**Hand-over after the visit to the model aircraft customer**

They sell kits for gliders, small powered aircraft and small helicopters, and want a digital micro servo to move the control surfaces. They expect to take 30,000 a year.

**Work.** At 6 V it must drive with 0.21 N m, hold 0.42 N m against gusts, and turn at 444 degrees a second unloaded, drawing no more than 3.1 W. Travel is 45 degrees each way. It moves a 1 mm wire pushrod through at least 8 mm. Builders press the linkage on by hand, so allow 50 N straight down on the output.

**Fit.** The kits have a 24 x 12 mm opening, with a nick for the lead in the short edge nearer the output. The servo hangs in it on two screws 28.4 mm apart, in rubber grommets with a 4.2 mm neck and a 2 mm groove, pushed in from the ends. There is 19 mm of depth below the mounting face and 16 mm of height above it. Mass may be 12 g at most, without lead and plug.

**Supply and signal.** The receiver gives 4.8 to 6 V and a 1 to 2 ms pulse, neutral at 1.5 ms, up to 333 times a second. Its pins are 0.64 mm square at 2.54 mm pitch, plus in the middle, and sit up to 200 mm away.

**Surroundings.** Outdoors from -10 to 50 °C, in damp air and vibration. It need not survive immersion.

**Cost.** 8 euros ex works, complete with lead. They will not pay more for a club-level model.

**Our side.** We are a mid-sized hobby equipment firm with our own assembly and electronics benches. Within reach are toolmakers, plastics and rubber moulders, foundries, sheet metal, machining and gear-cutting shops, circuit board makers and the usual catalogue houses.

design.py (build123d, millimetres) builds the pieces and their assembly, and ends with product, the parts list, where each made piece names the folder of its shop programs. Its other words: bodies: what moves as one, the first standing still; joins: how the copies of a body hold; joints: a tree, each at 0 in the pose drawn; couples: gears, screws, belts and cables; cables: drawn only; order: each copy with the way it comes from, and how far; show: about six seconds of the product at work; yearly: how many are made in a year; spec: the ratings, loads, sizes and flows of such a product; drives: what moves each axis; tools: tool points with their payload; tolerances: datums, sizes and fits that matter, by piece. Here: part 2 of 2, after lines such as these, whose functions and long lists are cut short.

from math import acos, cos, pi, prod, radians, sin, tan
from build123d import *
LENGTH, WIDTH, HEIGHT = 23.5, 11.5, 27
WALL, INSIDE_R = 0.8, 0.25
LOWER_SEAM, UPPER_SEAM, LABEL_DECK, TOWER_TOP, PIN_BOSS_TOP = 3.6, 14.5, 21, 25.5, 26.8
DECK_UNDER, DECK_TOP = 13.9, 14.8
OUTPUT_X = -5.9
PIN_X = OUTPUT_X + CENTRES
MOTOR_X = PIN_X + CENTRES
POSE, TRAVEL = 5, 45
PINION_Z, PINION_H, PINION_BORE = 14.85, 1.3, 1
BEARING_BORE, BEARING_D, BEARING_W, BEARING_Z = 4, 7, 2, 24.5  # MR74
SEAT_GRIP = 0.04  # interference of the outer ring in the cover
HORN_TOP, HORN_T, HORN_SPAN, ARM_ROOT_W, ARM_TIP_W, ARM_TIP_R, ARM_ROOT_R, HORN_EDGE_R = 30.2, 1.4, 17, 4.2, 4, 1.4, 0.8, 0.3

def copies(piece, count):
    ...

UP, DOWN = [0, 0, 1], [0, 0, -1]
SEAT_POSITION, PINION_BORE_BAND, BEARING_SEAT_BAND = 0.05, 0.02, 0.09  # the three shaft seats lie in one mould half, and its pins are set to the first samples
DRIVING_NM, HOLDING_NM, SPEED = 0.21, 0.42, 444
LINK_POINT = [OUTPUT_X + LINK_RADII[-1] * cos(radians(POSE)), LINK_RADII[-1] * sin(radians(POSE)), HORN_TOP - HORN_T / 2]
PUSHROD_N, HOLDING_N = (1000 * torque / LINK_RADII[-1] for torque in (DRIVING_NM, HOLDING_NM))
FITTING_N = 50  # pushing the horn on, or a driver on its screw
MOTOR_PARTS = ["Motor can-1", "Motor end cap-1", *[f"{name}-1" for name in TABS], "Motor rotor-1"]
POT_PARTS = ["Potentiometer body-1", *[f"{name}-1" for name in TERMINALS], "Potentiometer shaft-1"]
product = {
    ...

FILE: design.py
    "tolerances": {
        "Middle case": {"datums": [[0, -WIDTH / 2 + WALL / 2, UPPER_SEAM], [PIN_X, 0, DECK_TOP], [OUTPUT_X, 0, UPPER_SEAM]],
                        "features": [{"at": [x, 0, UPPER_SEAM], "position": SEAT_POSITION} for x in (OUTPUT_X, PIN_X, MOTOR_X)]},
        "Top cover": {"features": [{"at": [OUTPUT_X, 0, BEARING_Z + BEARING_W / 2], "d": BEARING_D - SEAT_GRIP, "size": [-BEARING_SEAT_BAND / 2, BEARING_SEAT_BAND / 2]}]},
        "Motor pinion": {"general": "ISO 2768-fH", "features": [{"at": [0, 0, PINION_H / 2], "size": [0, PINION_BORE_BAND]}]},
    },
    "order": [
        {"put": ["Middle case-1"]},
        {"put": POT_PARTS, "from": DOWN, "travel": 25},
        {"put": ["Insulating pad-1"], "from": DOWN, "travel": 10},
        {"group": "motor", "steps": [{"put": MOTOR_PARTS}, {"put": ["Motor pinion-1"], "from": UP, "travel": 5}]},
        {"put": ["@motor"], "from": DOWN, "travel": 20},
        {"put": ["Control board-1"], "from": DOWN, "travel": 10},  # over the motor's tabs and the potentiometer's pins, which are soldered from below
        {"put": ["Bottom cover-1"], "from": DOWN, "travel": 8},  # from here on the servo stands on it, and the potentiometer is backed
        {"put": ["Gear pin-1"], "from": UP, "travel": 12},
        {"put": ["Gear A-1"], "from": UP, "travel": 14},
        {"put": ["Gear B-1"], "from": UP, "travel": 14},
        {"put": ["Gear C-1"], "from": UP, "travel": 12},
        {"put": ["Output gear-1"], "from": UP, "travel": 10},
        {"group": "cover", "steps": [{"put": ["Top cover-1"]}, {"put": ["Bearing inner ring-1", "Bearing outer ring-1"], "from": DOWN, "travel": 14}]},
        {"put": ["@cover"], "from": UP, "travel": 18},
        {"put": copies("Case screw", 4), "from": DOWN, "travel": 22},
        {"put": ["Label-1"], "from": UP, "travel": 10},
        {"put": ["Horn-1"], "from": UP, "travel": 6},
        {"put": ["Horn screw-1"], "from": UP, "travel": 8},
        {"put": ["Receiver plug-1", *copies("Socket contact", 3)], "from": [0, 1, 0], "travel": 20},
    ],
    "show": [
        {"move": {"output": TRAVEL - POSE}, "seconds": 1},
        {"move": {"output": -TRAVEL - POSE}, "seconds": 1.6},
        {"move": {"output": -POSE}, "seconds": 0.8},
        {"move": {"output": TRAVEL / 2 - POSE}, "seconds": 0.6},
        {"move": {"output": -TRAVEL / 2 - POSE}, "seconds": 1},
        {"move": {"output": 0}, "seconds": 1},
    ],
    "spec": {"grams": 10, "volts": 6, "watts": 3.1,
             "loads": [{"joint": "output", "newton_metres": HOLDING_NM},
                       {"on": "Horn-1", "newtons": HOLDING_N, "way": [-sin(radians(POSE)), cos(radians(POSE)), 0], "at": LINK_POINT},
                       {"on": "Horn screw-1", "newtons": FITTING_N, "way": DOWN, "at": [OUTPUT_X, 0, HORN_TOP]}]},
}
